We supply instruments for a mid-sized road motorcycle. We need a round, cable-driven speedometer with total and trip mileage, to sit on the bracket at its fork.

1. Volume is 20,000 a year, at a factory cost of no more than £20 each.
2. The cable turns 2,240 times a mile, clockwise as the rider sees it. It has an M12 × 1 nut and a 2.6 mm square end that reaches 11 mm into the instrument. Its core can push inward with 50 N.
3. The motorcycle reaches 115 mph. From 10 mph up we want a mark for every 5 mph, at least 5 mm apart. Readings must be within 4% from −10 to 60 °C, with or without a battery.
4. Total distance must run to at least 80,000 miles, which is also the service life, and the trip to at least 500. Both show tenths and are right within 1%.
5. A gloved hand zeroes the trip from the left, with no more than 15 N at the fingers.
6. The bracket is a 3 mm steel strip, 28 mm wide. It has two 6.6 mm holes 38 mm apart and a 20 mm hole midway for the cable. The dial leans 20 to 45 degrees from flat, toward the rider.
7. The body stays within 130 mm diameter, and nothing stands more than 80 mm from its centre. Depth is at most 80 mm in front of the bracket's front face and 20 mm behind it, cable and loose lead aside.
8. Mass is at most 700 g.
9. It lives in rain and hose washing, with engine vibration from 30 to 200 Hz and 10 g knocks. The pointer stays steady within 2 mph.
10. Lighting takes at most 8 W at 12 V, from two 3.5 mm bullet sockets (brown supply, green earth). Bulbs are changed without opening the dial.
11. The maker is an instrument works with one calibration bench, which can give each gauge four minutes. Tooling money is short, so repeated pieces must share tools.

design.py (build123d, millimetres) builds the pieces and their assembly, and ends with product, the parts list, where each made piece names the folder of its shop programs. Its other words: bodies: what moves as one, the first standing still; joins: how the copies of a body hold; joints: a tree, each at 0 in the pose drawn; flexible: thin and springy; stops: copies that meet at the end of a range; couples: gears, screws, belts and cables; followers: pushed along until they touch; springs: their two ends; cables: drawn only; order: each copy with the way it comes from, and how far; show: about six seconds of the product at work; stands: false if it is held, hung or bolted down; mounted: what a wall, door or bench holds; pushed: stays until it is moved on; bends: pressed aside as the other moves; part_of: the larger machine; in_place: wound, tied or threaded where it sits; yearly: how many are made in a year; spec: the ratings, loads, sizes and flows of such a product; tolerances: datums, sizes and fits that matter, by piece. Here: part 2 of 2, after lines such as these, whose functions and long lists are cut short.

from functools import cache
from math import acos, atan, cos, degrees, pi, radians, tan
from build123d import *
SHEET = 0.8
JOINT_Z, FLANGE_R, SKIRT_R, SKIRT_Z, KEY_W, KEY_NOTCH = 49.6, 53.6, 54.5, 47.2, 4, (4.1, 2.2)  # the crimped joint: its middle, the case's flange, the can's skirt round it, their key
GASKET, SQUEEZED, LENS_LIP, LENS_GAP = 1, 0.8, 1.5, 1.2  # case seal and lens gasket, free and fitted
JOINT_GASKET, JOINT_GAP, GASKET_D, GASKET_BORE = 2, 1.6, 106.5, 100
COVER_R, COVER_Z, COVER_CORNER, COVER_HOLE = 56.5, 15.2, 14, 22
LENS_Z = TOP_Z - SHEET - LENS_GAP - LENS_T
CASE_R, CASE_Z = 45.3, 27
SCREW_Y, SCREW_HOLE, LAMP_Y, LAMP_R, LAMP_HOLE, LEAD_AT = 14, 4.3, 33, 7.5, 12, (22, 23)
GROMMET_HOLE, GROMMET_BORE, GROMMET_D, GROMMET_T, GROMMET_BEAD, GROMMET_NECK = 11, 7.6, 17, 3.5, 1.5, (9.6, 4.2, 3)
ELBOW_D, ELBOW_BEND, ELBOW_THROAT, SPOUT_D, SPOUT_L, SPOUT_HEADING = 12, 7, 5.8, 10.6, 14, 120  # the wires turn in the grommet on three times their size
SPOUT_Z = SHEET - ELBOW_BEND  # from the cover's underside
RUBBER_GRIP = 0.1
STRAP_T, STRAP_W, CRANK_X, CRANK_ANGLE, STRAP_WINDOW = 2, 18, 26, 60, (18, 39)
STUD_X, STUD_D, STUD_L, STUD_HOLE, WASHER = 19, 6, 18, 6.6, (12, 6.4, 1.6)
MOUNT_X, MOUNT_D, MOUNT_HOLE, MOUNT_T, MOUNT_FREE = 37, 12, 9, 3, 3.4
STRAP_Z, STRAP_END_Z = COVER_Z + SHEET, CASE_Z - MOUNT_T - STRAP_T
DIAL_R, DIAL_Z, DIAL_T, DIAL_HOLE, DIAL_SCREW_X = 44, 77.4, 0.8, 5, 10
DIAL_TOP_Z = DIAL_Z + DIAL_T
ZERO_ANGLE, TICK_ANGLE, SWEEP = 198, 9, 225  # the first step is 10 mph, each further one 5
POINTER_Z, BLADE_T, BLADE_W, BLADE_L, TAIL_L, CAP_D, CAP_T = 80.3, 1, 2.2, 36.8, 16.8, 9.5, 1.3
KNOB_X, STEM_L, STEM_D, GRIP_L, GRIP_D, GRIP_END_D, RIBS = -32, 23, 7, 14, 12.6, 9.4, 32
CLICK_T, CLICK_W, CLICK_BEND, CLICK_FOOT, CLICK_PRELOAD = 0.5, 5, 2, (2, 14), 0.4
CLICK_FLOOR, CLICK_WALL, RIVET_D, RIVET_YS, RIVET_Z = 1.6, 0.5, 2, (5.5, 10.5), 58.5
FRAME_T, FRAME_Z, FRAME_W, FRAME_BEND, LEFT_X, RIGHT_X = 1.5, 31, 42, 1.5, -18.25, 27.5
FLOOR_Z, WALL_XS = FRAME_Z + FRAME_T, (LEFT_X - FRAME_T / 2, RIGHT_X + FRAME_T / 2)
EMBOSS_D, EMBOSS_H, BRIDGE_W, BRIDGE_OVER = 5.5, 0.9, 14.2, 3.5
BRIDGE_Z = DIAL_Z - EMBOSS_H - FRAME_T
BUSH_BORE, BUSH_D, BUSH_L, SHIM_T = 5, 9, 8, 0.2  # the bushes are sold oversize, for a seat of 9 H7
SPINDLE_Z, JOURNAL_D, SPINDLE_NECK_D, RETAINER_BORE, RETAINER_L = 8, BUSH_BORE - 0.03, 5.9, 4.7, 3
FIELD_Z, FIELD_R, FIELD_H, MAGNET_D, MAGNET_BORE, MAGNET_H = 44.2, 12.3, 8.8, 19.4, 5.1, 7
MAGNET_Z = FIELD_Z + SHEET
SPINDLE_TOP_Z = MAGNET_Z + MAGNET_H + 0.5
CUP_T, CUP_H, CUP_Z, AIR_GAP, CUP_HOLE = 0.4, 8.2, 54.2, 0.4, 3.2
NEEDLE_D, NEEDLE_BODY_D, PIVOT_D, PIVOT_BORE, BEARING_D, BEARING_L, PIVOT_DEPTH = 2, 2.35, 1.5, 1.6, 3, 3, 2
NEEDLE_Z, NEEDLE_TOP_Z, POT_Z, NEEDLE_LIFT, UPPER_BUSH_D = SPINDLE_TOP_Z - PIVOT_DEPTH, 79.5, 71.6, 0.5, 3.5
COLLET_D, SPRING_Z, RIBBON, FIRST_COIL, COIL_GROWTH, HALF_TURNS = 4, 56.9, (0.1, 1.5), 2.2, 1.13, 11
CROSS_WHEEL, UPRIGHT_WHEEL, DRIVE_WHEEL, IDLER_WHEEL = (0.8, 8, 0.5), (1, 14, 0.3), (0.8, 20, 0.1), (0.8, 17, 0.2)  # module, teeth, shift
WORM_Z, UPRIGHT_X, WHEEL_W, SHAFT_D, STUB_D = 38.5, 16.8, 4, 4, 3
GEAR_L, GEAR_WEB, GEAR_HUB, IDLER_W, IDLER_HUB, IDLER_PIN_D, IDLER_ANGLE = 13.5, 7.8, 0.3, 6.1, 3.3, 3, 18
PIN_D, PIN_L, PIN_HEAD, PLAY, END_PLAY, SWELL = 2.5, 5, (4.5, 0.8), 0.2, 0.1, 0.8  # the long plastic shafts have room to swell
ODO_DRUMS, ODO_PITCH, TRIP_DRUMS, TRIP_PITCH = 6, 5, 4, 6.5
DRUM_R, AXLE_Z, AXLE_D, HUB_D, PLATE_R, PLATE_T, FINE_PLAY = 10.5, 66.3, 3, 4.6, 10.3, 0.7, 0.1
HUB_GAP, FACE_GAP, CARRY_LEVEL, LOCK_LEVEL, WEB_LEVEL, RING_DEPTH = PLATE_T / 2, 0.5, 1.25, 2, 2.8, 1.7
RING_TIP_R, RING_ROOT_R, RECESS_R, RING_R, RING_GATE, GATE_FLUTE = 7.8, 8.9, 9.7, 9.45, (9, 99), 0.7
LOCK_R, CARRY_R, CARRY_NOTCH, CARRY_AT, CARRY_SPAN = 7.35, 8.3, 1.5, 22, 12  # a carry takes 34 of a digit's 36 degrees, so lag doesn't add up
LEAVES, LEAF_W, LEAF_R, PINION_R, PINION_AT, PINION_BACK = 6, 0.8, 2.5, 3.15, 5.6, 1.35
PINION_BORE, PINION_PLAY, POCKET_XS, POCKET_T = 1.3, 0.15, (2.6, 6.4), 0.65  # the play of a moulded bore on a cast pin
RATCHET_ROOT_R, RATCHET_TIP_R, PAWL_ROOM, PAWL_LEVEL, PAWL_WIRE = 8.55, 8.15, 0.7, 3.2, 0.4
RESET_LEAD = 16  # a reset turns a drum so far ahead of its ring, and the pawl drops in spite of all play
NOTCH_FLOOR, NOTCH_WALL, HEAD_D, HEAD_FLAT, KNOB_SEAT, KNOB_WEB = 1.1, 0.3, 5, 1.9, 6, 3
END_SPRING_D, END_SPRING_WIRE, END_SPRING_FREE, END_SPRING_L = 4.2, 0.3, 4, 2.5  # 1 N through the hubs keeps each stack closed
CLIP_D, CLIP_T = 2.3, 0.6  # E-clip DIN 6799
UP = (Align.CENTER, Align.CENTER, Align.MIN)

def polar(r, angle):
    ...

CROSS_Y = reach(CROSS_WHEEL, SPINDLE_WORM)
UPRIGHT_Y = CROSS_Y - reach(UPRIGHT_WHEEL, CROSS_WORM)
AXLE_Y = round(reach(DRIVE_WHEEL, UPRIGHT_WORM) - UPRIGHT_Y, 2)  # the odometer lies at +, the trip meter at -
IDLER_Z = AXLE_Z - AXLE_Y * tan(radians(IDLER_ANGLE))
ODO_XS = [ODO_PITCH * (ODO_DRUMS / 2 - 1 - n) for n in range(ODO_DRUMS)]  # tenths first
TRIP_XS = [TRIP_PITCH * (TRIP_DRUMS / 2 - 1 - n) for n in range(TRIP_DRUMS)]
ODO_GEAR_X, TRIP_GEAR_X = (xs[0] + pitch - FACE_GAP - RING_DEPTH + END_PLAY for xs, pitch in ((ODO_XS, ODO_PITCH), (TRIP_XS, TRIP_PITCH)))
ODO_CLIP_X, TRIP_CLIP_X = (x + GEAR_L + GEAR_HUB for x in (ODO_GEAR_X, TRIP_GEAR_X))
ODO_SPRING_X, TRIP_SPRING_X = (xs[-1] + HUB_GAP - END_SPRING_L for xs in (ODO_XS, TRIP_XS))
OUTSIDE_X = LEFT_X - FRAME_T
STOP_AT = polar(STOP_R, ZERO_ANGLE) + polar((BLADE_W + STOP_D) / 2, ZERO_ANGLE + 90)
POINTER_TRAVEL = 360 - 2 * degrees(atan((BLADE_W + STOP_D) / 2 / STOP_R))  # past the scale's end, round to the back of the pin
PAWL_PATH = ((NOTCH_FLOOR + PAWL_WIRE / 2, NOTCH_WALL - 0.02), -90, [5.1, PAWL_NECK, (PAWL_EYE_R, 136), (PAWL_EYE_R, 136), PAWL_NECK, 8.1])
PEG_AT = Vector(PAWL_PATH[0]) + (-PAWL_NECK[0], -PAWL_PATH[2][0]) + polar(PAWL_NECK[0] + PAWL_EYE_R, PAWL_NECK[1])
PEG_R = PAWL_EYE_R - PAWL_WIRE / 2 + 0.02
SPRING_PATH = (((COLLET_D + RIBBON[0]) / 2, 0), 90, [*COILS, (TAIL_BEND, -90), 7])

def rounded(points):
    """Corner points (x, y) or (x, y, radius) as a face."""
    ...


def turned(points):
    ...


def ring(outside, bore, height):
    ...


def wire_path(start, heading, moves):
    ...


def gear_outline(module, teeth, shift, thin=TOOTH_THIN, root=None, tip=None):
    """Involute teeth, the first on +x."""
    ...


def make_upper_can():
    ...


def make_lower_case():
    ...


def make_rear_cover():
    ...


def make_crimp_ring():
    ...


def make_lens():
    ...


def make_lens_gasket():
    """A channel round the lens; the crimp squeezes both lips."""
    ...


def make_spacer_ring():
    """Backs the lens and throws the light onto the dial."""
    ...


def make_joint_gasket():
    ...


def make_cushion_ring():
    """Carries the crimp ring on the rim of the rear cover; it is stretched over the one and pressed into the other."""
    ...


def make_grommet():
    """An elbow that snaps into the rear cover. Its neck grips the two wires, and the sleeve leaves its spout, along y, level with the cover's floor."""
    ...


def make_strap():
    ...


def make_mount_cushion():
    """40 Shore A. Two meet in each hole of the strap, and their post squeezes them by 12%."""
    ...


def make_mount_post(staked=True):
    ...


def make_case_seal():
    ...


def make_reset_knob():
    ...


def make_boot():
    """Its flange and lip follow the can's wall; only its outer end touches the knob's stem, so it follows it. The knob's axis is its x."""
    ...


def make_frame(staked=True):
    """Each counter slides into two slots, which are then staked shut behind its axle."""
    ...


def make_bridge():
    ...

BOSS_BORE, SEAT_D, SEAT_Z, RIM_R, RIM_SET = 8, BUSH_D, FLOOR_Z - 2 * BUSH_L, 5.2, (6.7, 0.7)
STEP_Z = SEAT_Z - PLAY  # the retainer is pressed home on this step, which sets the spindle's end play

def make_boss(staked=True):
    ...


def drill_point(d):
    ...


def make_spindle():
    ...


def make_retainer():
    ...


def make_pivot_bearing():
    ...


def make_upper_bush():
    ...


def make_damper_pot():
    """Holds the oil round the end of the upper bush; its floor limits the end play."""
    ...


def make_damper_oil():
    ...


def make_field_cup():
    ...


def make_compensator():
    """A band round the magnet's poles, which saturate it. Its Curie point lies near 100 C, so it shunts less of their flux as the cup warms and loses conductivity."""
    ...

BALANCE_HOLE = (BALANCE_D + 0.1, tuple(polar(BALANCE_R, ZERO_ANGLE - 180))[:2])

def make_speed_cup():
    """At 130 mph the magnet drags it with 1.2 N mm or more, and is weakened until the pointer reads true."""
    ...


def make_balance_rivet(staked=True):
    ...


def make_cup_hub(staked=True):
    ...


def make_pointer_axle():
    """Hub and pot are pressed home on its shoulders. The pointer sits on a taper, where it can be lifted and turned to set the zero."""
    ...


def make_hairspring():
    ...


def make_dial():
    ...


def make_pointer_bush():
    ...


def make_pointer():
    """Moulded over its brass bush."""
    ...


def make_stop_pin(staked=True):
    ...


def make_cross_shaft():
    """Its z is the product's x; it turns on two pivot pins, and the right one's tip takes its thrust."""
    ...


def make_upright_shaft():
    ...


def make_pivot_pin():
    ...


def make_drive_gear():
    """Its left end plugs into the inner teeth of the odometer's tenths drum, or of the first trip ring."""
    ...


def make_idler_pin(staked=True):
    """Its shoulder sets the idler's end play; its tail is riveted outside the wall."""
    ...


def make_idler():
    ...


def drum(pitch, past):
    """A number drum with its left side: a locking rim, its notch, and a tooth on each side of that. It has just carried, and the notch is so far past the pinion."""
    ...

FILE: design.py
def geared(body, pitch):
    """Adds the right side: inner teeth and a hub."""
    floor = pitch - FACE_GAP - RING_DEPTH
    with BuildPart() as wheel:
        add(body)
        extrude(Pos(0, 0, floor) * gear_outline(*DRIVE_WHEEL, -PLAY, RING_TIP_R, RING_ROOT_R), RING_DEPTH, mode=Mode.SUBTRACT)
        with Locations((0, 0, floor)):
            Cylinder(HUB_D / 2, pitch - HUB_GAP - floor, align=UP)
        Hole((AXLE_D + FINE_PLAY) / 2)
    return wheel.part


def make_odometer_drum():
    return geared(drum(ODO_PITCH, CARRY_AT), ODO_PITCH)

def make_trip_drum():
    """Its hub, open where the pawl reaches the axle, takes the thrust of the ring."""
    with BuildPart() as body:
        add(drum(TRIP_PITCH, CARRY_AT + RESET_LEAD))
        with Locations((0, 0, WEB_LEVEL)):
            Cylinder(RECESS_R, TRIP_PITCH, align=UP, mode=Mode.SUBTRACT)
            with Locations(PEG_AT):
                Cylinder(PEG_R, PAWL_ROOM - END_PLAY, align=UP)
        with BuildSketch(Plane.XY.offset(WEB_LEVEL)):
            Circle(HUB_D / 2)
            Rectangle(HUB_D, HUB_D, rotation=-70, align=Align.MIN, mode=Mode.SUBTRACT)
        extrude(amount=PAWL_ROOM)
        Hole((AXLE_D + FINE_PLAY) / 2)
    return body.part


def make_trip_ring():
    """Lies in a trip drum, its rim clear of the floor, and drives it through ten ratchet teeth whose faces stand square to the pawl."""
    rim = WEB_LEVEL + 0.15
    with BuildPart() as body:
        with Locations((0, 0, rim)):
            Cylinder(RING_R, TRIP_PITCH - FACE_GAP - rim, align=UP)
        with BuildSketch():
            with BuildLine():
                for a in range(RESET_LEAD - 1, 360, 36):
                    Line(polar(RATCHET_TIP_R, a - 30), polar(RATCHET_ROOT_R, a - 15))
                    CenterArc((0, 0), RATCHET_ROOT_R, a - 15, 15)
                    Line(polar(RATCHET_ROOT_R, a), polar(RATCHET_TIP_R, a + 3))
                    CenterArc((0, 0), RATCHET_TIP_R, a + 3, 3)
            make_face()
        extrude(amount=WEB_LEVEL + PAWL_ROOM, mode=Mode.SUBTRACT)
        with Locations(polar(RING_GATE[0] + GATE_FLUTE, RING_GATE[1])):  # a flute behind a tooth hides the gate's stub from the drum
            Cylinder(GATE_FLUTE, TRIP_PITCH, align=UP, mode=Mode.SUBTRACT)
    return geared(body.part, TRIP_PITCH)


def make_pawl():
    """The short leg lies in the axle's notch, the long one in the ratchet."""
    path = wire_path(*PAWL_PATH)
    with BuildPart() as pawl:
        with BuildSketch(Plane(path @ 0, z_dir=path % 0)):
            Circle(PAWL_WIRE / 2)
        sweep(path=path)
    return pawl.part


def make_carry_pinion():
    """Its teeth turn the higher drum. The lower drum drives its leaves, and locks it on two of the three long ones."""
    module, _, shift = DRIVE_WHEEL
    with BuildPart() as pinion:
        extrude(Pos(0, 0, -PINION_BACK) * gear_outline(module, LEAVES, shift, FINE_PLAY - PLAY, 1.7, PINION_R), PINION_BACK + FACE_GAP - PLAY)
        for count, end in ((LEAVES, CARRY_LEVEL - PLAY), (LEAVES // 2, LOCK_LEVEL - END_PLAY)):
            with BuildSketch():
                Circle(1.45)
                with PolarLocations(LEAF_R - LEAF_W, count, start_angle=360 / LEAVES):
                    SlotOverall(2 * LEAF_W, LEAF_W)
            extrude(amount=end)
        Hole(PINION_BORE / 2)
    return pinion.part


def carrier_outline():
    """One of its two steps nests the lower corner of the bridge, which keeps it from turning."""
    under, beside = AXLE_Z - BRIDGE_Z + PLAY, AXLE_Y - BRIDGE_W / 2 - PLAY
    half = [(-PLATE_R, beside, 0.4), (under, beside), (under, PLATE_R, 0.4), (PLATE_R, PLATE_R, PLATE_R - 0.1)]
    return [(x, -y, *r) for x, y, *r in half] + half[::-1]


POCKET_W, POCKET_Z = 2 * (PINION_R + PLAY), -PINION_BACK - END_PLAY / 2


def make_carrier_plate():
    """A pocket stands back into the higher drum, and carries the pinion on a pin of its whole length."""
    (near, far), back = POCKET_XS, POCKET_Z - POCKET_T
    with BuildPart() as carrier:
        extrude(Pos(0, 0, -HUB_GAP) * rounded(carrier_outline()), PLATE_T)
        with Locations(((near + far) / 2, 0, back)):
            Box(far - near, POCKET_W + 2 * POCKET_T, -back, align=UP)
        with BuildSketch(Plane.XY.offset(POCKET_Z)), Locations((PINION_AT - POCKET_W / 2 + PLATE_R, 0)):
            RectangleRounded(2 * PLATE_R, POCKET_W, 0.3)
        extrude(amount=-2 * POCKET_Z, mode=Mode.SUBTRACT)
        with Locations((PINION_AT, 0, POCKET_Z)):
            Cylinder((PINION_BORE - PINION_PLAY) / 2, LOCK_LEVEL - PLAY - POCKET_Z, align=UP)
        Hole((AXLE_D + FINE_PLAY) / 2)
    return carrier.part


def make_end_spring():
    return ring(END_SPRING_D, END_SPRING_D - 2 * END_SPRING_WIRE, END_SPRING_L)


AXLE_END_X, HEAD_END_X = RIGHT_X + FRAME_T + 1.8, KNOB_X - KNOB_SEAT
COLLAR_X, NECK_X = LEFT_X + END_PLAY, OUTSIDE_X - END_PLAY


def shank_edge(spring_x, clip_x=None):
    """From the collar that seats the end spring. The point lifts the pawls as the drums are threaded on."""
    r = AXLE_D / 2
    groove = [(r, clip_x - 0.05), (CLIP_D / 2, clip_x - 0.05), (CLIP_D / 2, clip_x + CLIP_T), (r, clip_x + CLIP_T)] if clip_x else []
    return [(HEAD_D / 2, spring_x), (r, spring_x), *groove, (r, AXLE_END_X - 1.6), (0.6, AXLE_END_X), (0, AXLE_END_X)]


COLLAR_EDGE = [(AXLE_D / 2, COLLAR_X), (HEAD_D / 2, COLLAR_X)]
ODO_END_EDGE = [(0, OUTSIDE_X - 0.5), (AXLE_D / 2, OUTSIDE_X - 0.5), *COLLAR_EDGE]
TRIP_END_EDGE = [(0, HEAD_END_X), (HEAD_D / 2 - 0.5, HEAD_END_X), (HEAD_D / 2, HEAD_END_X + 0.8)]


def make_odometer_axle():
    return turned(ODO_END_EDGE + shank_edge(ODO_SPRING_X, ODO_CLIP_X))


NOTCH_CUTTER, TAP_DEPTH, TAP_DRILL, TAP_DRILL_DEPTH = 1.5, 6, 1.6, 7.5
CLICK_BEND_X = OUTSIDE_X - CLICK_T - CLICK_BEND
CLICK_XS, CLICK_Z = (CLICK_BEND_X - CLICK_T - CLICK_W, CLICK_BEND_X - CLICK_T), AXLE_Z - CLICK_FLOOR + CLICK_PRELOAD
# Each notch: its ends, its floor, its wall, and the side that is open
NOTCHES = [((CLICK_XS[0] - 1, CLICK_XS[1] + 1), CLICK_FLOOR, CLICK_WALL, 1), ((TRIP_XS[-1] + 1, RIGHT_X - 0.5), NOTCH_FLOOR, NOTCH_WALL, -1)]

def make_trip_axle():
    """The wall of its long notch picks up the pawls, and its floor leads them past the clip's groove.
    At zero the click spring drops into the short one, parks it and bars the way back."""
    with BuildPart() as axle:
        add(turned([*TRIP_END_EDGE, (HEAD_D / 2, NECK_X), (AXLE_D / 2, NECK_X), *COLLAR_EDGE, *shank_edge(TRIP_SPRING_X, TRIP_CLIP_X)]))
        for (start, end), floor, wall, side in NOTCHES:
            with BuildSketch(Plane.YZ.offset(floor)), Locations((side * (HEAD_D / 2 - wall), (start + end) / 2)):
                RectangleRounded(HEAD_D, end - start, NOTCH_CUTTER / 2)
            extrude(amount=AXLE_D, mode=Mode.SUBTRACT)
        with Locations((HEAD_FLAT, 0, HEAD_END_X)):
            Box(1, HEAD_D, KNOB_SEAT + 0.5, align=(Align.MIN, Align.CENTER, Align.MIN), mode=Mode.SUBTRACT)
        with Locations((0, 0, HEAD_END_X)):  # tapped M2
            add(turned([(0, 0), (1, 0), (1, TAP_DEPTH), (TAP_DRILL / 2, TAP_DEPTH), (TAP_DRILL / 2, TAP_DRILL_DEPTH), (0, TAP_DRILL_DEPTH + drill_point(TAP_DRILL))]), mode=Mode.SUBTRACT)
    return axle.part


CLICK_TIP_Y, CLICK_FOOT_Z = -AXLE_Y - CLICK_WALL + 0.05, RIVET_Z - 3.5


def click_outline(foot):
    """The click spring from above, with its foot out to this x."""
    (outer, inner), (front, back) = CLICK_XS, CLICK_FOOT
    return [(outer, CLICK_TIP_Y, 0.3), (outer, back, 1), (foot, back, 1), (foot, front, 1), (inner, front, 0.4), (inner, CLICK_TIP_Y, 0.3)]


def make_click_spring():
    """A leaf under the trip axle's head, riveted to the wall by its foot; drawn into the notch's floor by its preload."""
    with BuildPart() as leaf:
        with BuildSketch(Plane.XZ):
            with BuildLine():
                FilletPolyline((KNOB_X, CLICK_Z), (OUTSIDE_X, CLICK_Z), (OUTSIDE_X, CLICK_FOOT_Z), radius=CLICK_BEND + CLICK_T)
                offset(amount=CLICK_T, side=Side.RIGHT)
            make_face()
        extrude(amount=FRAME_W / 2, both=True)
        extrude(rounded(click_outline(0)), AXLE_Z, mode=Mode.INTERSECT)
        with BuildSketch(Plane.YZ), Locations(*[(y, RIVET_Z) for y in RIVET_YS]):
            Circle((RIVET_D + 0.1) / 2)
        extrude(amount=KNOB_X, mode=Mode.SUBTRACT)
    return leaf.part


# Bought parts


def make_screw(d, length):
    """ISO 7045 pan head with a cross recess."""
    h = {2: 1.6, 4: 3.1}[d]
    with BuildPart() as screw:
        add(turned([(0, -length), (0.38 * d, -length), (d / 2, 0.12 * d - length), (d / 2, 0), (d, 0), (d, h, 0.55 * h), (0, h)]))
        with BuildSketch(Plane.XY.offset(h)):
            Rectangle(1.1 * d, 0.25 * d)
            Rectangle(0.25 * d, 1.1 * d)
        extrude(amount=-0.6 * h, mode=Mode.SUBTRACT)
    return screw.part


def make_clip():
    with BuildPart() as clip:
        add(ring(6, CLIP_D, CLIP_T))
        extrude(rounded([(0, -0.95), (3, -1.2), (3, 1.2), (0, 0.95)]), CLIP_T, mode=Mode.SUBTRACT)
    return clip.part


def make_rivet():
    grip = FRAME_T + CLICK_T
    return turned([(0, -grip - 1.2), (1.75, -grip - 1.2, 1.1), (1.75, -grip), (RIVET_D / 2, -grip), (RIVET_D / 2, 0), (1.75, 0), (1.75, 1.2, 1.1), (0, 1.2)])


def make_stud():
    return turned([(0, 0), (STUD_D / 2, 0), (STUD_D / 2, STUD_L - 0.6), (STUD_D / 2 - 0.6, STUD_L), (0, STUD_L)])


def make_nut():
    with BuildPart() as nut:
        with BuildSketch():
            RegularPolygon(5, 6, major_radius=False)
        extrude(amount=5.2)
        add(turned([(3, 0), (5, 0), (5.8, 0.6), (5.8, 4.6), (5, 5.2), (3, 5.2)]), mode=Mode.INTERSECT)
        add(turned([(3, 5.2), (4.7, 5.2), (4.7, 7, 0.7), (3, 7)]))
    return nut.part


def make_lamp_holder():
    r = LAMP_HOLE / 2
    return turned([(0, -6), (LAMP_R, -6, 1), (LAMP_R, 0), (r + RUBBER_GRIP, 0), (r + RUBBER_GRIP, SHEET), (r + 0.6, SHEET), (r - 0.6, 3), (r - 0.6, 10), (4.6, 10), (4.6, -2), (0, -2)])


def make_bulb():
    return turned([(0, -2), (4.6, -2), (4.6, 11), (4.2, 11), (4.2, 23, 4), (0, 23)])


def make_cable_tie():
    """Squeezes the grommet's neck onto the wires, so that a pull doesn't reach the lamps"""
    r = GROMMET_NECK[0] / 2 - 2 * RUBBER_GRIP
    with BuildPart() as tie:
        with Locations((-r - 0.5, 0, -r - 1.8)):
            Box(5, 4.7, 3.6)
        with BuildSketch(Plane.XZ):
            Circle(r + 1)
            Rectangle(r + 1, r + 1, align=Align.MAX)
            Circle(r, mode=Mode.SUBTRACT)
            Rectangle(r, r, align=Align.MAX, mode=Mode.SUBTRACT)
        extrude(amount=2.5 / 2, both=True)
    return tie.part


BULLET_D, BULLET_L = 3.5, 16  # 3.5 mm motorcycle bullet connector


def make_bullet():
    r = BULLET_D / 2
    return turned([(0, 0), (1.6, 0), (1.6, 2.5), (1.1, 3.3), (1.1, 7), (r, 7.8), (r, 10.5), (1.45, 11.2), (r, 11.9), (r, 13.5), (1.1, BULLET_L), (0, BULLET_L)])


# Places

SLEEVE_D, WIRE_D, WIRE_GAP, LEAD_Z, COLOURS = 8, 2.2, 1.1, CASE_Z - 3, ("#1c7a4a plastic", "#9a4a2a plastic")  # earth is green, supply brown
TIE_Z, LOOP_R = COVER_Z + SHEET + GROMMET_BEAD + GROMMET_NECK[2] - 1.3, CASE_R + 4
# The lead's way, as places and headings: between the lamps, in a loop that lets the cover come off for a new bulb, and in the sleeve
LINK = [((-LAMP_R, -LAMP_Y, LEAD_Z), 180), *[(polar(LOOP_R, angle) + (0, 0, LEAD_Z), angle - 90) for angle in (205, 180, 155)], ((-LAMP_R, LAMP_Y, LEAD_Z), 0)]
LOOP = [((LAMP_R, LAMP_Y, LEAD_Z), 0), ((28, 38, LEAD_Z), -15), ((42, 26, LEAD_Z), -60), ((38.5, 13.5, LEAD_Z), -150),
        (Vector(*LEAD_AT, LEAD_Z + 1.8) - polar(ELBOW_BEND, SPOUT_HEADING), SPOUT_HEADING)]
SLEEVE = [*[(Vector(*LEAD_AT, COVER_Z + SPOUT_Z) + polar(out, SPOUT_HEADING), SPOUT_HEADING) for out in (ELBOW_BEND, SPOUT_L)],
          *[((x, y, SLEEVE_D / 2), heading) for x, y, heading in ((-54, 50, 211), (-72, 33, 235), (-86, 5, 256), (-88, -22, 276))]]
WIRE_BENDS = [((-70, -41, BULLET_D / 2), -30), ((-73, -42.5, BULLET_D / 2), -38)]  # a place on each wire and its heading
BULLETS = [((-19.5, -55, BULLET_D / 2), -18), ((-25, -59.5, BULLET_D / 2), -25)]
ODO_TURN = -(180 - 2 * IDLER_ANGLE) * IDLER_WHEEL[1] / DRIVE_WHEEL[1]  # where the idler sets the odometer's tenths
SPRING_SEATS = [(ODO_SPRING_X, AXLE_Y), (TRIP_SPRING_X, -AXLE_Y)]
FLIP = Rot(180, 0, 0)


def across(x, y, z=AXLE_Z, turn=0):
    return Pos(x, y, z) * Rot(0, 90, 0) * Rot(0, 0, turn)


if __name__ == "__main__":
    odo_drum, trip_drum, trip_ring, pawl, end_spring = make_odometer_drum(), make_trip_drum(), make_trip_ring(), make_pawl(), make_end_spring()
    pinion, carrier, gear, pin, clip = make_carry_pinion(), make_carrier_plate(), make_drive_gear(), make_pivot_pin(), make_clip()
    bush, dial_screw, case_screw = ring(BUSH_D, BUSH_BORE, BUSH_L), make_screw(2, 3), make_screw(4, 6)
    stud, cushion, post, washer, nut = make_stud(), make_mount_cushion(), make_mount_post(), ring(*WASHER), make_nut()
    holder, bulb, bullet, rivet = make_lamp_holder(), make_bulb(), make_bullet(), make_rivet()
    gaps = [(x, AXLE_Y) for x in ODO_XS[:-1]] + [(x, -AXLE_Y) for x in TRIP_XS[:-1]]
    assembly = Compound(children=[
        Location() * make_frame(),  # Frame-1
        Location() * make_boss(),  # Boss-1
        *[Pos(0, 0, SEAT_Z + n * BUSH_L) * bush for n in range(2)],  # Spindle bush
        Pos(0, 0, FLOOR_Z) * ring(10, BUSH_BORE, SHIM_T),  # Shim-1
        Rot(0, 0, 90) * make_spindle(),  # Spindle-1
        Pos(0, 0, STEP_Z - RETAINER_L) * make_retainer(),  # Retainer-1
        Pos(0, 0, FIELD_Z) * make_field_cup(),  # Field cup-1
        Pos(0, 0, MAGNET_Z) * ring(MAGNET_D, MAGNET_BORE, MAGNET_H),  # Magnet-1
        Pos(0, 0, MAGNET_Z) * make_compensator(),  # Compensator-1
        Pos(0, 0, SPINDLE_TOP_Z - BEARING_L) * make_pivot_bearing(),  # Pivot bearing-1
        Location() * make_pointer_axle(),  # Pointer axle-1
        Pos(0, 0, CUP_Z) * make_speed_cup(),  # Speed cup-1
        Pos(0, 0, CUP_Z) * make_cup_hub(),  # Cup hub-1
        Pos(*BALANCE_HOLE[1], CUP_Z) * make_balance_rivet(),  # Balance rivet-1
        Pos(0, 0, SPRING_Z) * make_hairspring(),  # Hairspring-1
        Pos(0, 0, POT_Z) * make_damper_pot(),  # Damper pot-1
        Pos(0, 0, POT_Z) * make_damper_oil(),  # Damper oil-1
        Pos(0, 0, BRIDGE_Z) * make_bridge(),  # Bridge-1
        Pos(0, 0, BRIDGE_Z + FRAME_T) * make_upper_bush(),  # Upper bush-1
        across(0, CROSS_Y, WORM_Z) * make_cross_shaft(),  # Cross shaft-1
        Location((UPRIGHT_X, UPRIGHT_Y, 0), 90) * make_upright_shaft(),  # Upright shaft-1
        across(OUTSIDE_X, CROSS_Y, WORM_Z) * FLIP * pin,  # Pivot pin-1
        across(RIGHT_X + FRAME_T, CROSS_Y, WORM_Z) * pin,  # Pivot pin-2
        across(RIGHT_X, 0, IDLER_Z) * make_idler_pin(),  # Idler pin-1
        across(RIGHT_X - END_PLAY - IDLER_W, 0, IDLER_Z, 90 - IDLER_ANGLE) * make_idler(),  # Idler-1
        across(ODO_GEAR_X, AXLE_Y, turn=ODO_TURN) * gear,  # Drive gear-1
        across(TRIP_GEAR_X, -AXLE_Y) * gear,  # Drive gear-2
        across(0, AXLE_Y) * make_odometer_axle(),  # Odometer axle-1
        across(ODO_XS[0], AXLE_Y, turn=ODO_TURN) * odo_drum,  # Odometer tenths drum-1
        *[across(x, AXLE_Y) * odo_drum for x in ODO_XS[1:]],  # Odometer drum
        across(0, -AXLE_Y) * make_trip_axle(),  # Trip axle-1
        across(TRIP_XS[0], -AXLE_Y) * trip_drum,  # Trip tenths drum-1
        *[across(x, -AXLE_Y) * trip_drum for x in TRIP_XS[1:]],  # Trip drum
        *[across(x, -AXLE_Y) * trip_ring for x in TRIP_XS],  # Trip ring
        *[across(x + PAWL_LEVEL, -AXLE_Y) * pawl for x in TRIP_XS],  # Pawl
        *[across(*at) * end_spring for at in SPRING_SEATS],  # End spring
        Location() * make_click_spring(),  # Click spring-1
        *[across(LEFT_X, y, RIVET_Z) * rivet for y in RIVET_YS],  # Rivet
        *[across(x, y) * carrier for x, y in gaps],  # Carrier plate
        *[across(x, y, AXLE_Z - PINION_AT) * pinion for x, y in gaps],  # Carry pinion
        *[across(x, y, turn=90) * clip for x, y in ((ODO_CLIP_X, AXLE_Y), (TRIP_CLIP_X, -AXLE_Y))],  # Axle clip
        Pos(0, 0, DIAL_Z) * make_dial(),  # Dial-1
        *[Location((x, 0, DIAL_TOP_Z), 30) * dial_screw for x in (DIAL_SCREW_X, -DIAL_SCREW_X)],  # Dial screw
        Pos(STOP_AT.X, STOP_AT.Y, DIAL_TOP_Z) * make_stop_pin(),  # Stop pin-1
        Location((0, 0, POINTER_Z), ZERO_ANGLE) * make_pointer(),  # Pointer-1
        Pos(0, 0, POINTER_Z) * make_pointer_bush(),  # Pointer bush-1
        Pos(0, 0, CASE_Z + SHEET + (SQUEEZED - GASKET) / 2) * make_case_seal(),  # Case seal-1
        Location() * make_lower_case(),  # Lower case-1
        Location() * make_strap(),  # Strap-1
        *[Pos(x, 0, STRAP_Z + STRAP_T) * FLIP * stud for x in (STUD_X, -STUD_X)],  # Stud
        *[Pos(x, 0, STRAP_END_Z) * side * cushion for side in (Pos(0, 0, STRAP_T), FLIP) for x in (MOUNT_X, -MOUNT_X)],  # Mount cushion
        *[Pos(x, 0, CASE_Z) * post for x in (MOUNT_X, -MOUNT_X)],  # Mount post
        *[Pos(0, y, CASE_Z) * FLIP * case_screw for y in (SCREW_Y, -SCREW_Y)],  # Movement screw
        Pos(0, 0, JOINT_Z - JOINT_GASKET / 2) * make_joint_gasket(),  # Joint gasket-1
        Location() * make_upper_can(),  # Upper can-1
        Pos(0, 0, LENS_Z) * make_lens(),  # Lens-1
        Pos(0, 0, LENS_Z) * make_lens_gasket(),  # Lens gasket-1
        Location() * make_spacer_ring(),  # Spacer ring-1
        Location() * make_crimp_ring(),  # Crimp ring-1
        Pos(0, -AXLE_Y, AXLE_Z) * make_boot(),  # Boot-1
        across(KNOB_X, -AXLE_Y) * FLIP * make_reset_knob(),  # Reset knob-1
        across(HEAD_END_X - KNOB_WEB, -AXLE_Y) * FLIP * make_screw(2, 8),  # Knob screw-1
        *[Pos(0, y, CASE_Z) * holder for y in (LAMP_Y, -LAMP_Y)],  # Lamp holder
        *[Pos(0, y, CASE_Z) * bulb for y in (LAMP_Y, -LAMP_Y)],  # Bulb
        Location() * make_cushion_ring(),  # Cushion ring-1
        Location() * make_rear_cover(),  # Rear cover-1
        Location((*LEAD_AT, COVER_Z), SPOUT_HEADING - 90) * make_grommet(),  # Grommet-1
        Pos(*LEAD_AT, TIE_Z) * Rot(90, 0, 0) * make_cable_tie(),  # Cable tie-1
        *[Pos(x, 0, COVER_Z) * FLIP * washer for x in (STUD_X, -STUD_X)],  # Washer
        *[Pos(x, 0, COVER_Z - WASHER[2]) * FLIP * nut for x in (STUD_X, -STUD_X)],  # Nut
        *[Location(at, heading) * Rot(0, 90, 0) * bullet for at, heading in BULLETS],  # Bullet terminal
    ])


def made(material, finish, folder=None, **more):
    return {"material": material, "finish": finish, **({"folder": folder} if folder else {}), **more}


def hinge(name, at, axis, on="frame", **more):
    return {"name": name, "type": "hinge", "on": on, "moves": name, "at": list(at), "axis": axis, **more}


def put(copies, way=None, travel=None):
    return {"put": copies if isinstance(copies, list) else [copies], **({"from": way, "travel": travel} if way else {})}


def group(name, first, *steps):
    return {"group": name, "steps": [put(first), *steps]}


def counter(name, n, axle, drums, first_carry):
    """Built on its own axle, the highest drum first, and closed by its clip."""
    stack = [copy for k, drum in enumerate(drums[1:], first_carry) for copy in (f"Carry pinion-{k}", f"Carrier plate-{k}", drum)]
    return group(name, axle, *[put(copy, RIGHT, 50) for copy in (f"End spring-{n}", *stack[::-1], drums[0], f"Drive gear-{n}")], put(f"Axle clip-{n}", [0, -1, 0], 10))

def two(name):
    return [f"{name}-1", f"{name}-2"]


def laid(places, side=0):
    """Points and directions along the lead's middle, or along the wire on that side of it."""
    return [(Vector(at) + polar(side * WIRE_GAP, heading + 90), polar(1, heading)) for at, heading in places]


def down_neck(side):
    return [(at, BELOW) for at, _ in laid([((*LEAD_AT, z), SPOUT_HEADING) for z in (TIE_Z, COVER_Z + SHEET)], side)]


def cable(d, finish, *through):
    return {"d": d, "finish": finish, "through": [["frame", list(at), list(way)] for at, way in through]}


ABOVE, BELOW, LEFT, RIGHT = [0, 0, 1], [0, 0, -1], [-1, 0, 0], [1, 0, 0]
STEEL, ACETAL, EPDM, BRASS, WIRE_STEEL = "steel DC01", "acetal (POM)", "rubber EPDM", "brass C360", "cold-heading steel C10C"
LAMP = "push-in BA9s lamp holder with bulb, 12 V 3 W"
ODO = ["Odometer tenths drum-1"] + [f"Odometer drum-{n}" for n in range(1, ODO_DRUMS)]
TRIP = ["Trip tenths drum-1"] + [f"Trip drum-{n}" for n in range(1, TRIP_DRUMS)]
# Each carry: its place, the drum that gives it, and the body and copy that take it
CARRIES = [((ODO_XS[n], AXLE_Y), ODO[n], f"odometer {n + 2}", ODO[n + 1]) for n in range(ODO_DRUMS - 1)] + \
          [((TRIP_XS[n], -AXLE_Y), TRIP[n], f"trip ring {n + 2}", f"Trip ring-{n + 2}") for n in range(TRIP_DRUMS - 1)]
MADE = {
    "Upper can": made(STEEL, "black paint"), "Lower case": made(STEEL, "zinc steel"), "Rear cover": made(STEEL, "chrome"),
    "Crimp ring": made("stainless steel 304", "polished stainless steel", set=True), "Strap": made(STEEL, "zinc steel"),
    "Lens gasket": made(EPDM, "black rubber"), "Joint gasket": made(EPDM, "black rubber"), "Case seal": made(EPDM, "black rubber"),
    "Cushion ring": made(EPDM, "black rubber"), "Boot": made(EPDM, "black rubber"), "Grommet": made(EPDM, "black rubber"),
    "Mount cushion": made(EPDM, "black rubber"), "Mount post": made(WIRE_STEEL, "zinc steel", set=True),
    "Spacer ring": made("ABS", "white plastic"), "Reset knob": made("PA6-GF30", "black plastic"), "Pointer": made("ASA", "white plastic"), "Pointer bush": made(BRASS, "brass"),
    "Frame": made(STEEL, "zinc steel", set=True), "Bridge": made(STEEL, "zinc steel"), "Boss": made("zinc", "zinc", set=True),
    "Spindle": made("free-cutting steel 11SMnPb30", "steel"), "Retainer": made("free-cutting steel 11SMnPb30", "steel"), "Pivot bearing": made(BRASS, "brass"),
    "Upper bush": made(BRASS, "brass"), "Damper pot": made(BRASS, "brass"), "Cup hub": made("brass C260", "brass", set=True),
    "Field cup": made(STEEL, "zinc steel"), "Speed cup": made("aluminium 1050-H14", "aluminium"), "Balance rivet": made("brass C260", "brass", set=True),
    "Pointer axle": made("stainless steel 420", "stainless steel"), "Hairspring": made("phosphor bronze", "bronze", flexible=True),
    "Dial": made("aluminium 5052-H32", "#5c5e62 paint"), "Stop pin": made(WIRE_STEEL, "blackened steel", set=True),
    "Cross shaft": made("PA6", "ivory plastic"), "Upright shaft": made(ACETAL, "white plastic"), "Pivot pin": made(WIRE_STEEL, "steel"),
    "Drive gear": made("PA6", "ivory plastic"), "Idler": made(ACETAL, "white plastic"), "Idler pin": made(WIRE_STEEL, "zinc steel", set=True),
    "Odometer drum": made(ACETAL, "#2e2a2a plastic"), "Odometer tenths drum": made(ACETAL, "white plastic", "odometer_drum"),
    "Trip drum": made(ACETAL, "#2e2a2a plastic"), "Trip tenths drum": made(ACETAL, "white plastic", "trip_drum"),
    "Trip ring": made("PA6", "#2e2a2a plastic"), "Carry pinion": made("PA6", "ivory plastic"), "End spring": made("spring steel", "steel"),
    "Carrier plate": made("zinc", "black paint"), "Pawl": made("spring steel", "steel", flexible=True), "Click spring": made("spring steel", "steel", flexible=True),
    "Odometer axle": made(WIRE_STEEL, "zinc steel"), "Trip axle": made("bolt steel 23MnB4", "zinc steel"),
}

product = {
    "name": "Motorcycle speedometer",
    "yearly": 20000,
    "pieces": {
        **{name: {"folder": name.lower().replace(" ", "_"), **piece} for name, piece in MADE.items()},
        "Lens": {"bought": "glass disc 90 x 2, ground edge", "material": "glass", "finish": "clear", "grams": 32},
        "Magnet": {"bought": "oriented ferrite ring magnet 19.4 x 5.1 x 7, ground all over, Br 0.38 T, four poles on its rim", "material": "ferrite", "finish": "dark grey plastic", "grams": 9.4},
        "Compensator": {"bought": "thermomagnetic shunt ring 20.2 x 19.5 x 7, iron with 30% nickel, losing 5.5 mT a kelvin, supplied with the magnet", "material": "nickel iron FeNi30", "finish": "steel", "grams": 1.25},
        "Damper oil": {"bought": "silicone damping oil 30,000 cSt, one drop", "material": "silicone oil", "finish": "clear", "grams": 0.007},
        "Spindle bush": {"bought": "sintered bronze bush 5 x 9 x 8", "material": "sintered bronze SINT-A50, oil-soaked", "finish": "bronze, brass-coloured", "grams": 2.32},
        "Shim": {"bought": "shim ring 5 x 10 x 0.2, steel, DIN 988", "material": "steel strip, cold rolled", "finish": "steel", "grams": 0.092},
        "Axle clip": {"bought": "DIN6799 2.3", "flexible": True},
        "Dial screw": {"bought": "ISO7045 M2x3, thread lock", "finish": "blackened steel"},
        "Knob screw": {"bought": "ISO7045 M2x8, thread lock"},
        "Movement screw": {"bought": "ISO7045 M4x6, thread lock"},  # which also seals the thread
        "Stud": {"bought": "STUD M6x18"},  # self-clinching: its flush head, sunk into the strap's upper face, takes the nut's pull
        "Rivet": {"bought": "RIVET 2x2"},
        "Cable tie": {"bought": "cable tie 2.5 x 100, nylon, 80 N", "material": "pa66", "finish": "black plastic", "grams": 0.3, "flexible": True},
        "Washer": {"bought": "ISO7089 M6"},
        "Nut": {"bought": "ISO7040 M6"},
        "Lamp holder": {"bought": LAMP, "material": "rubber", "finish": "black rubber", "grams": 4},
        "Bulb": {"bought": LAMP, "material": "glass", "finish": "clear", "grams": 2},
        "Bullet terminal": {"bought": "crimp bullet terminal 3.5 mm, male, tinned brass", "material": "brass", "finish": "tin", "grams": 0.4},
    },
    "bodies": {
        "frame": ["Frame-1"],
        "spindle": ["Spindle-1", "Retainer-1", "Field cup-1", "Magnet-1", "Compensator-1", "Pivot bearing-1"],
        "pointer": ["Pointer axle-1", "Speed cup-1", "Balance rivet-1", "Cup hub-1", "Damper pot-1", "Damper oil-1", "Pointer bush-1", "Pointer-1"],
        "cross shaft": ["Cross shaft-1"], "upright shaft": ["Upright shaft-1"], "idler": ["Idler-1"],
        "odometer 1": ["Drive gear-1", ODO[0]], "trip ring 1": ["Drive gear-2", "Trip ring-1"],
        "reset": ["Trip axle-1", "Reset knob-1", "Knob screw-1", "Axle clip-2"],
        **{body: [copy] for _, _, body, copy in CARRIES},
        **{f"pinion {n}": [f"Carry pinion-{n}"] for n in range(1, len(CARRIES) + 1)},
        **{f"trip drum {n}": [copy, f"Pawl-{n}"] for n, copy in enumerate(TRIP, 1)},
    },
    "joins": [
        ["Boss-1", "Frame-1", "stake"], ["Frame-1", "Bridge-1", "stake"], ["Cup hub-1", "Speed cup-1", "stake"], ["Balance rivet-1", "Speed cup-1", "stake"],
        ["Stop pin-1", "Dial-1", "stake"], ["Idler pin-1", "Frame-1", "stake"], ["Frame-1", "Odometer axle-1", "stake"],
        *[[copy, "Lower case-1", "stake"] for copy in two("Mount post")],
        *[[copy, "Boss-1", "press"] for copy in two("Spindle bush")],
        *[[copy, "Frame-1", "press"] for copy in two("Pivot pin")],
        ["Retainer-1", "Spindle-1", "press"], ["Pivot bearing-1", "Spindle-1", "press"], ["Upper bush-1", "Bridge-1", "press"],
        *[[copy, "Magnet-1", "glue"] for copy in ("Spindle-1", "Field cup-1", "Compensator-1")],
        *[[copy, "Pointer axle-1", "press"] for copy in ("Cup hub-1", "Damper pot-1", "Pointer bush-1")],
        ["Pointer-1", "Pointer bush-1", "overmould"],
        *[[f"Pawl-{n}", copy, "press"] for n, copy in enumerate(TRIP, 1)],  # the open eye springs round a peg, and the ring shuts it in
        *[[copy, "Strap-1", "press"] for copy in two("Stud")],
        ["Crimp ring-1", "Upper can-1", "crimp"], ["Upper can-1", "Lower case-1", "crimp"],
        ["Hairspring-1", "Frame-1", "solder"],
        ["Boot-1", "Upper can-1", "snap"], ["Cable tie-1", "Grommet-1", "clamp"], ["Grommet-1", "Rear cover-1", "snap"],
        *[[copy, "Lower case-1", "snap"] for copy in two("Lamp holder")],
    ],
    "joints": [
        hinge("spindle", (0, 0, FLOOR_Z), BELOW),
        hinge("pointer", (0, 0, BRIDGE_Z), BELOW, range=[0, POINTER_TRAVEL], holds_by="load"),
        hinge("cross shaft", (0, CROSS_Y, WORM_Z), LEFT),
        hinge("upright shaft", (UPRIGHT_X, UPRIGHT_Y, WORM_Z), BELOW),
        hinge("trip ring 1", (TRIP_GEAR_X, -AXLE_Y, AXLE_Z), LEFT),
        hinge("idler", (RIGHT_X, 0, IDLER_Z), RIGHT),
        hinge("odometer 1", (ODO_GEAR_X, AXLE_Y, AXLE_Z), LEFT),
        hinge("reset", (LEFT_X, -AXLE_Y, AXLE_Z), LEFT, holds_by=["Click spring-1", "Trip axle-1"]),
        *[hinge(f"pinion {n}", (*at, AXLE_Z - PINION_AT), LEFT) for n, (at, *_) in enumerate(CARRIES, 1)],
        *[hinge(body, (*at, AXLE_Z), LEFT) for at, _, body, _ in CARRIES],
        *[hinge(f"trip drum {n}", (x, -AXLE_Y, AXLE_Z), LEFT) for n, x in enumerate(TRIP_XS, 1)],
    ],
    "springs": [{"copy": "Hairspring-1", "from": ["frame", list(wire_path(*SPRING_PATH) @ 1 + (0, 0, SPRING_Z))], "to": ["pointer", [*SPRING_PATH[0], SPRING_Z]]},
                *[{"copy": copy, "from": [seat, [x, y, AXLE_Z]], "to": [body, [x + END_SPRING_L, y, AXLE_Z]]}
                  for copy, (x, y), seat, body in zip(two("End spring"), SPRING_SEATS, ("frame", "reset"), (f"odometer {ODO_DRUMS}", f"trip drum {TRIP_DRUMS}"))]],
    "stops": [{"joint": "pointer", "at": at, "between": ["Pointer-1", "Stop pin-1"]} for at in (0, POINTER_TRAVEL)],
    "couples": [
        {"follows": "cross shaft", "drive": "spindle", "ratio": 1 / CROSS_WHEEL[1], "between": ["Cross shaft-1", "Spindle-1"]},
        {"follows": "upright shaft", "drive": "cross shaft", "ratio": 1 / UPRIGHT_WHEEL[1], "between": ["Upright shaft-1", "Cross shaft-1"]},
        {"follows": "trip ring 1", "drive": "upright shaft", "ratio": 1 / DRIVE_WHEEL[1], "between": ["Drive gear-2", "Upright shaft-1"]},
        {"follows": "idler", "drive": "trip ring 1", "ratio": DRIVE_WHEEL[1] / IDLER_WHEEL[1], "between": ["Idler-1", "Drive gear-2"]},
        {"follows": "odometer 1", "drive": "idler", "ratio": IDLER_WHEEL[1] / DRIVE_WHEEL[1], "between": ["Drive gear-1", "Idler-1"]},
        *[{"follows": body, "drive": f"pinion {n}", "ratio": LEAVES / DRIVE_WHEEL[1], "between": [copy, f"Carry pinion-{n}"]} for n, (_, _, body, copy) in enumerate(CARRIES, 1)],
        *[{"follows": f"trip drum {n}", "drive": "reset", "ratio": 1, "between": [f"Pawl-{n}", "Trip axle-1"]} for n in range(1, TRIP_DRUMS + 1)],
    ],
    "followers": [{"joint": f"pinion {n}", "between": [f"Carry pinion-{n}", giver], "pushed": True} for n, (_, giver, *_) in enumerate(CARRIES, 1)],
    "bends": [[f"Pawl-{n}", copy] for n in range(1, TRIP_DRUMS + 1) for copy in (f"Trip ring-{n}", "Trip axle-1")] + [["Click spring-1", "Trip axle-1"]],
    "cables": [
        cable(SLEEVE_D, "black rubber", *laid(SLEEVE)),
        *[cable(WIRE_D, colour, *laid(LOOP, side), *down_neck(side), *laid(SLEEVE, side), *laid(places)) for colour, side, *places in zip(COLOURS, (1, -1), WIRE_BENDS, BULLETS)],
        *[cable(WIRE_D, colour, *laid(LINK, side)) for colour, side in zip(COLOURS, (1, -1))],  # the second lamp, in parallel
    ],
    "order": [
        put("Frame-1"), put("Click spring-1", LEFT, 15), put(two("Rivet"), LEFT, 15),
        group("boss", "Boss-1", put("Spindle bush-1", ABOVE, 20), put("Spindle bush-2", ABOVE, 12)),
        put("@boss", BELOW, 10),
        put("Idler-1", ABOVE, 30), put("Idler pin-1", LEFT, 10),
        {"put": ["Upright shaft-1"], "path": [[0, 0, 2.6], [0, -32, 0]]}, put("Shim-1", ABOVE, 50),
        group("rotor", "Spindle-1", *[put(copy, ABOVE, 10) for copy in ("Pivot bearing-1", "Field cup-1", "Magnet-1", "Compensator-1")]),
        put("@rotor", ABOVE, 75), put("Retainer-1", BELOW, 20),
        group("speed cup", "Speed cup-1", put(["Cup hub-1", "Balance rivet-1"], ABOVE, 5), put("Pointer axle-1", ABOVE, 12), put("Hairspring-1", ABOVE, 30), put("Damper pot-1", ABOVE, 15)),
        put("@speed cup", ABOVE, 35), {"put": ["Damper oil-1"], "in_place": "poured"},  # the pivot is oiled, and the three worms are greased
        put("Cross shaft-1", [0, 1, 0], 20), put("Pivot pin-1", LEFT, 8), put("Pivot pin-2", RIGHT, 8),
        group("bridge", "Bridge-1", put("Upper bush-1", ABOVE, 8)), put("@bridge", ABOVE, 12),  # now that the axle stands upright, the hairspring is centred and soldered to its lug
        counter("odometer", 1, "Odometer axle-1", ODO, 1), put("@odometer", [0, 1, 0], 25),
        *[group(f"trip drum {n}", copy, put(f"Pawl-{n}", RIGHT, 5), put(f"Trip ring-{n}", RIGHT, 5)) for n, copy in enumerate(TRIP, 1)],
        counter("trip meter", 2, "Trip axle-1", [f"@trip drum {n + 1}" for n in range(TRIP_DRUMS)], ODO_DRUMS), put("@trip meter", [0, -1, 0], 25),
        group("dial", "Dial-1", put("Stop pin-1", ABOVE, 5)), put("@dial", ABOVE, 8),
        put(two("Dial screw"), ABOVE, 8), group("pointer", "Pointer bush-1", put("Pointer-1", ABOVE, 4)), put("@pointer", ABOVE, 8),
        group("strap", "Strap-1", put(two("Stud"), ABOVE, 20), put(two("Mount cushion"), ABOVE, 5), put(["Mount cushion-3", "Mount cushion-4"], BELOW, 10)),
        group("case", "Lower case-1", put("@strap", BELOW, 10), put(two("Mount post"), BELOW, 20)),
        put("Case seal-1", BELOW, 30), put("@case", BELOW, 50), put(two("Movement screw"), BELOW, 35),
        put("Joint gasket-1", ABOVE, 40),
        group("lens", "Lens-1", put("Lens gasket-1", ABOVE, 6)),  # stretched round it
        group("can", "Upper can-1", put("@lens", BELOW, 40), put("Spacer ring-1", BELOW, 40)),
        put("@can", ABOVE, 40), put("Crimp ring-1", ABOVE, 50),
        put("Boot-1", LEFT, 15), put("Reset knob-1", LEFT, 30), put("Knob screw-1", LEFT, 40),
        put(["Lamp holder-1", "Bulb-1"], BELOW, 30), put(["Lamp holder-2", "Bulb-2"], BELOW, 30),
        put("Cushion ring-1", BELOW, 55),
        group("cover", "Rear cover-1", put("Grommet-1", BELOW, 8), put("Cable tie-1", ABOVE, 8)), put("@cover", BELOW, 45),  # the tie is drawn tight once the leads are through
        put(two("Washer"), BELOW, 20), put(two("Nut"), BELOW, 20), put(two("Bullet terminal"), ABOVE, 5),  # bullets are crimped on the wires
    ],
    "show": [
        {"light": True, "seconds": 0.5},
        {"move": {"spindle": 7200, "pointer": SWEEP}, "seconds": 2.5},
        {"move": {"spindle": 10800, "pointer": 0}, "seconds": 1.5},
        {"move": {"reset": 360}, "seconds": 2},
    ],
    "tolerances": {"Retainer": {"features": [{"at": [RETAINER_BORE / 2, 0, RETAINER_L / 2], "size": "H7"}]},
                   "Boss": {"features": [{"at": [SEAT_D / 2, 0, SEAT_Z + BUSH_L], "size": "H7"}]}},
    "spec": {"volts": 12, "watts": 6, "use": "motorcycle, outdoor", "rpm": 4850, "mates": [["Boss-1", "M12x1"], ["Stud-1", "M6"], ["Stud-2", "M6"]]},
    "stands": False, "mounted": two("Stud"), "part_of": "motorcycle",  # its bracket goes between the cover and the washers
}
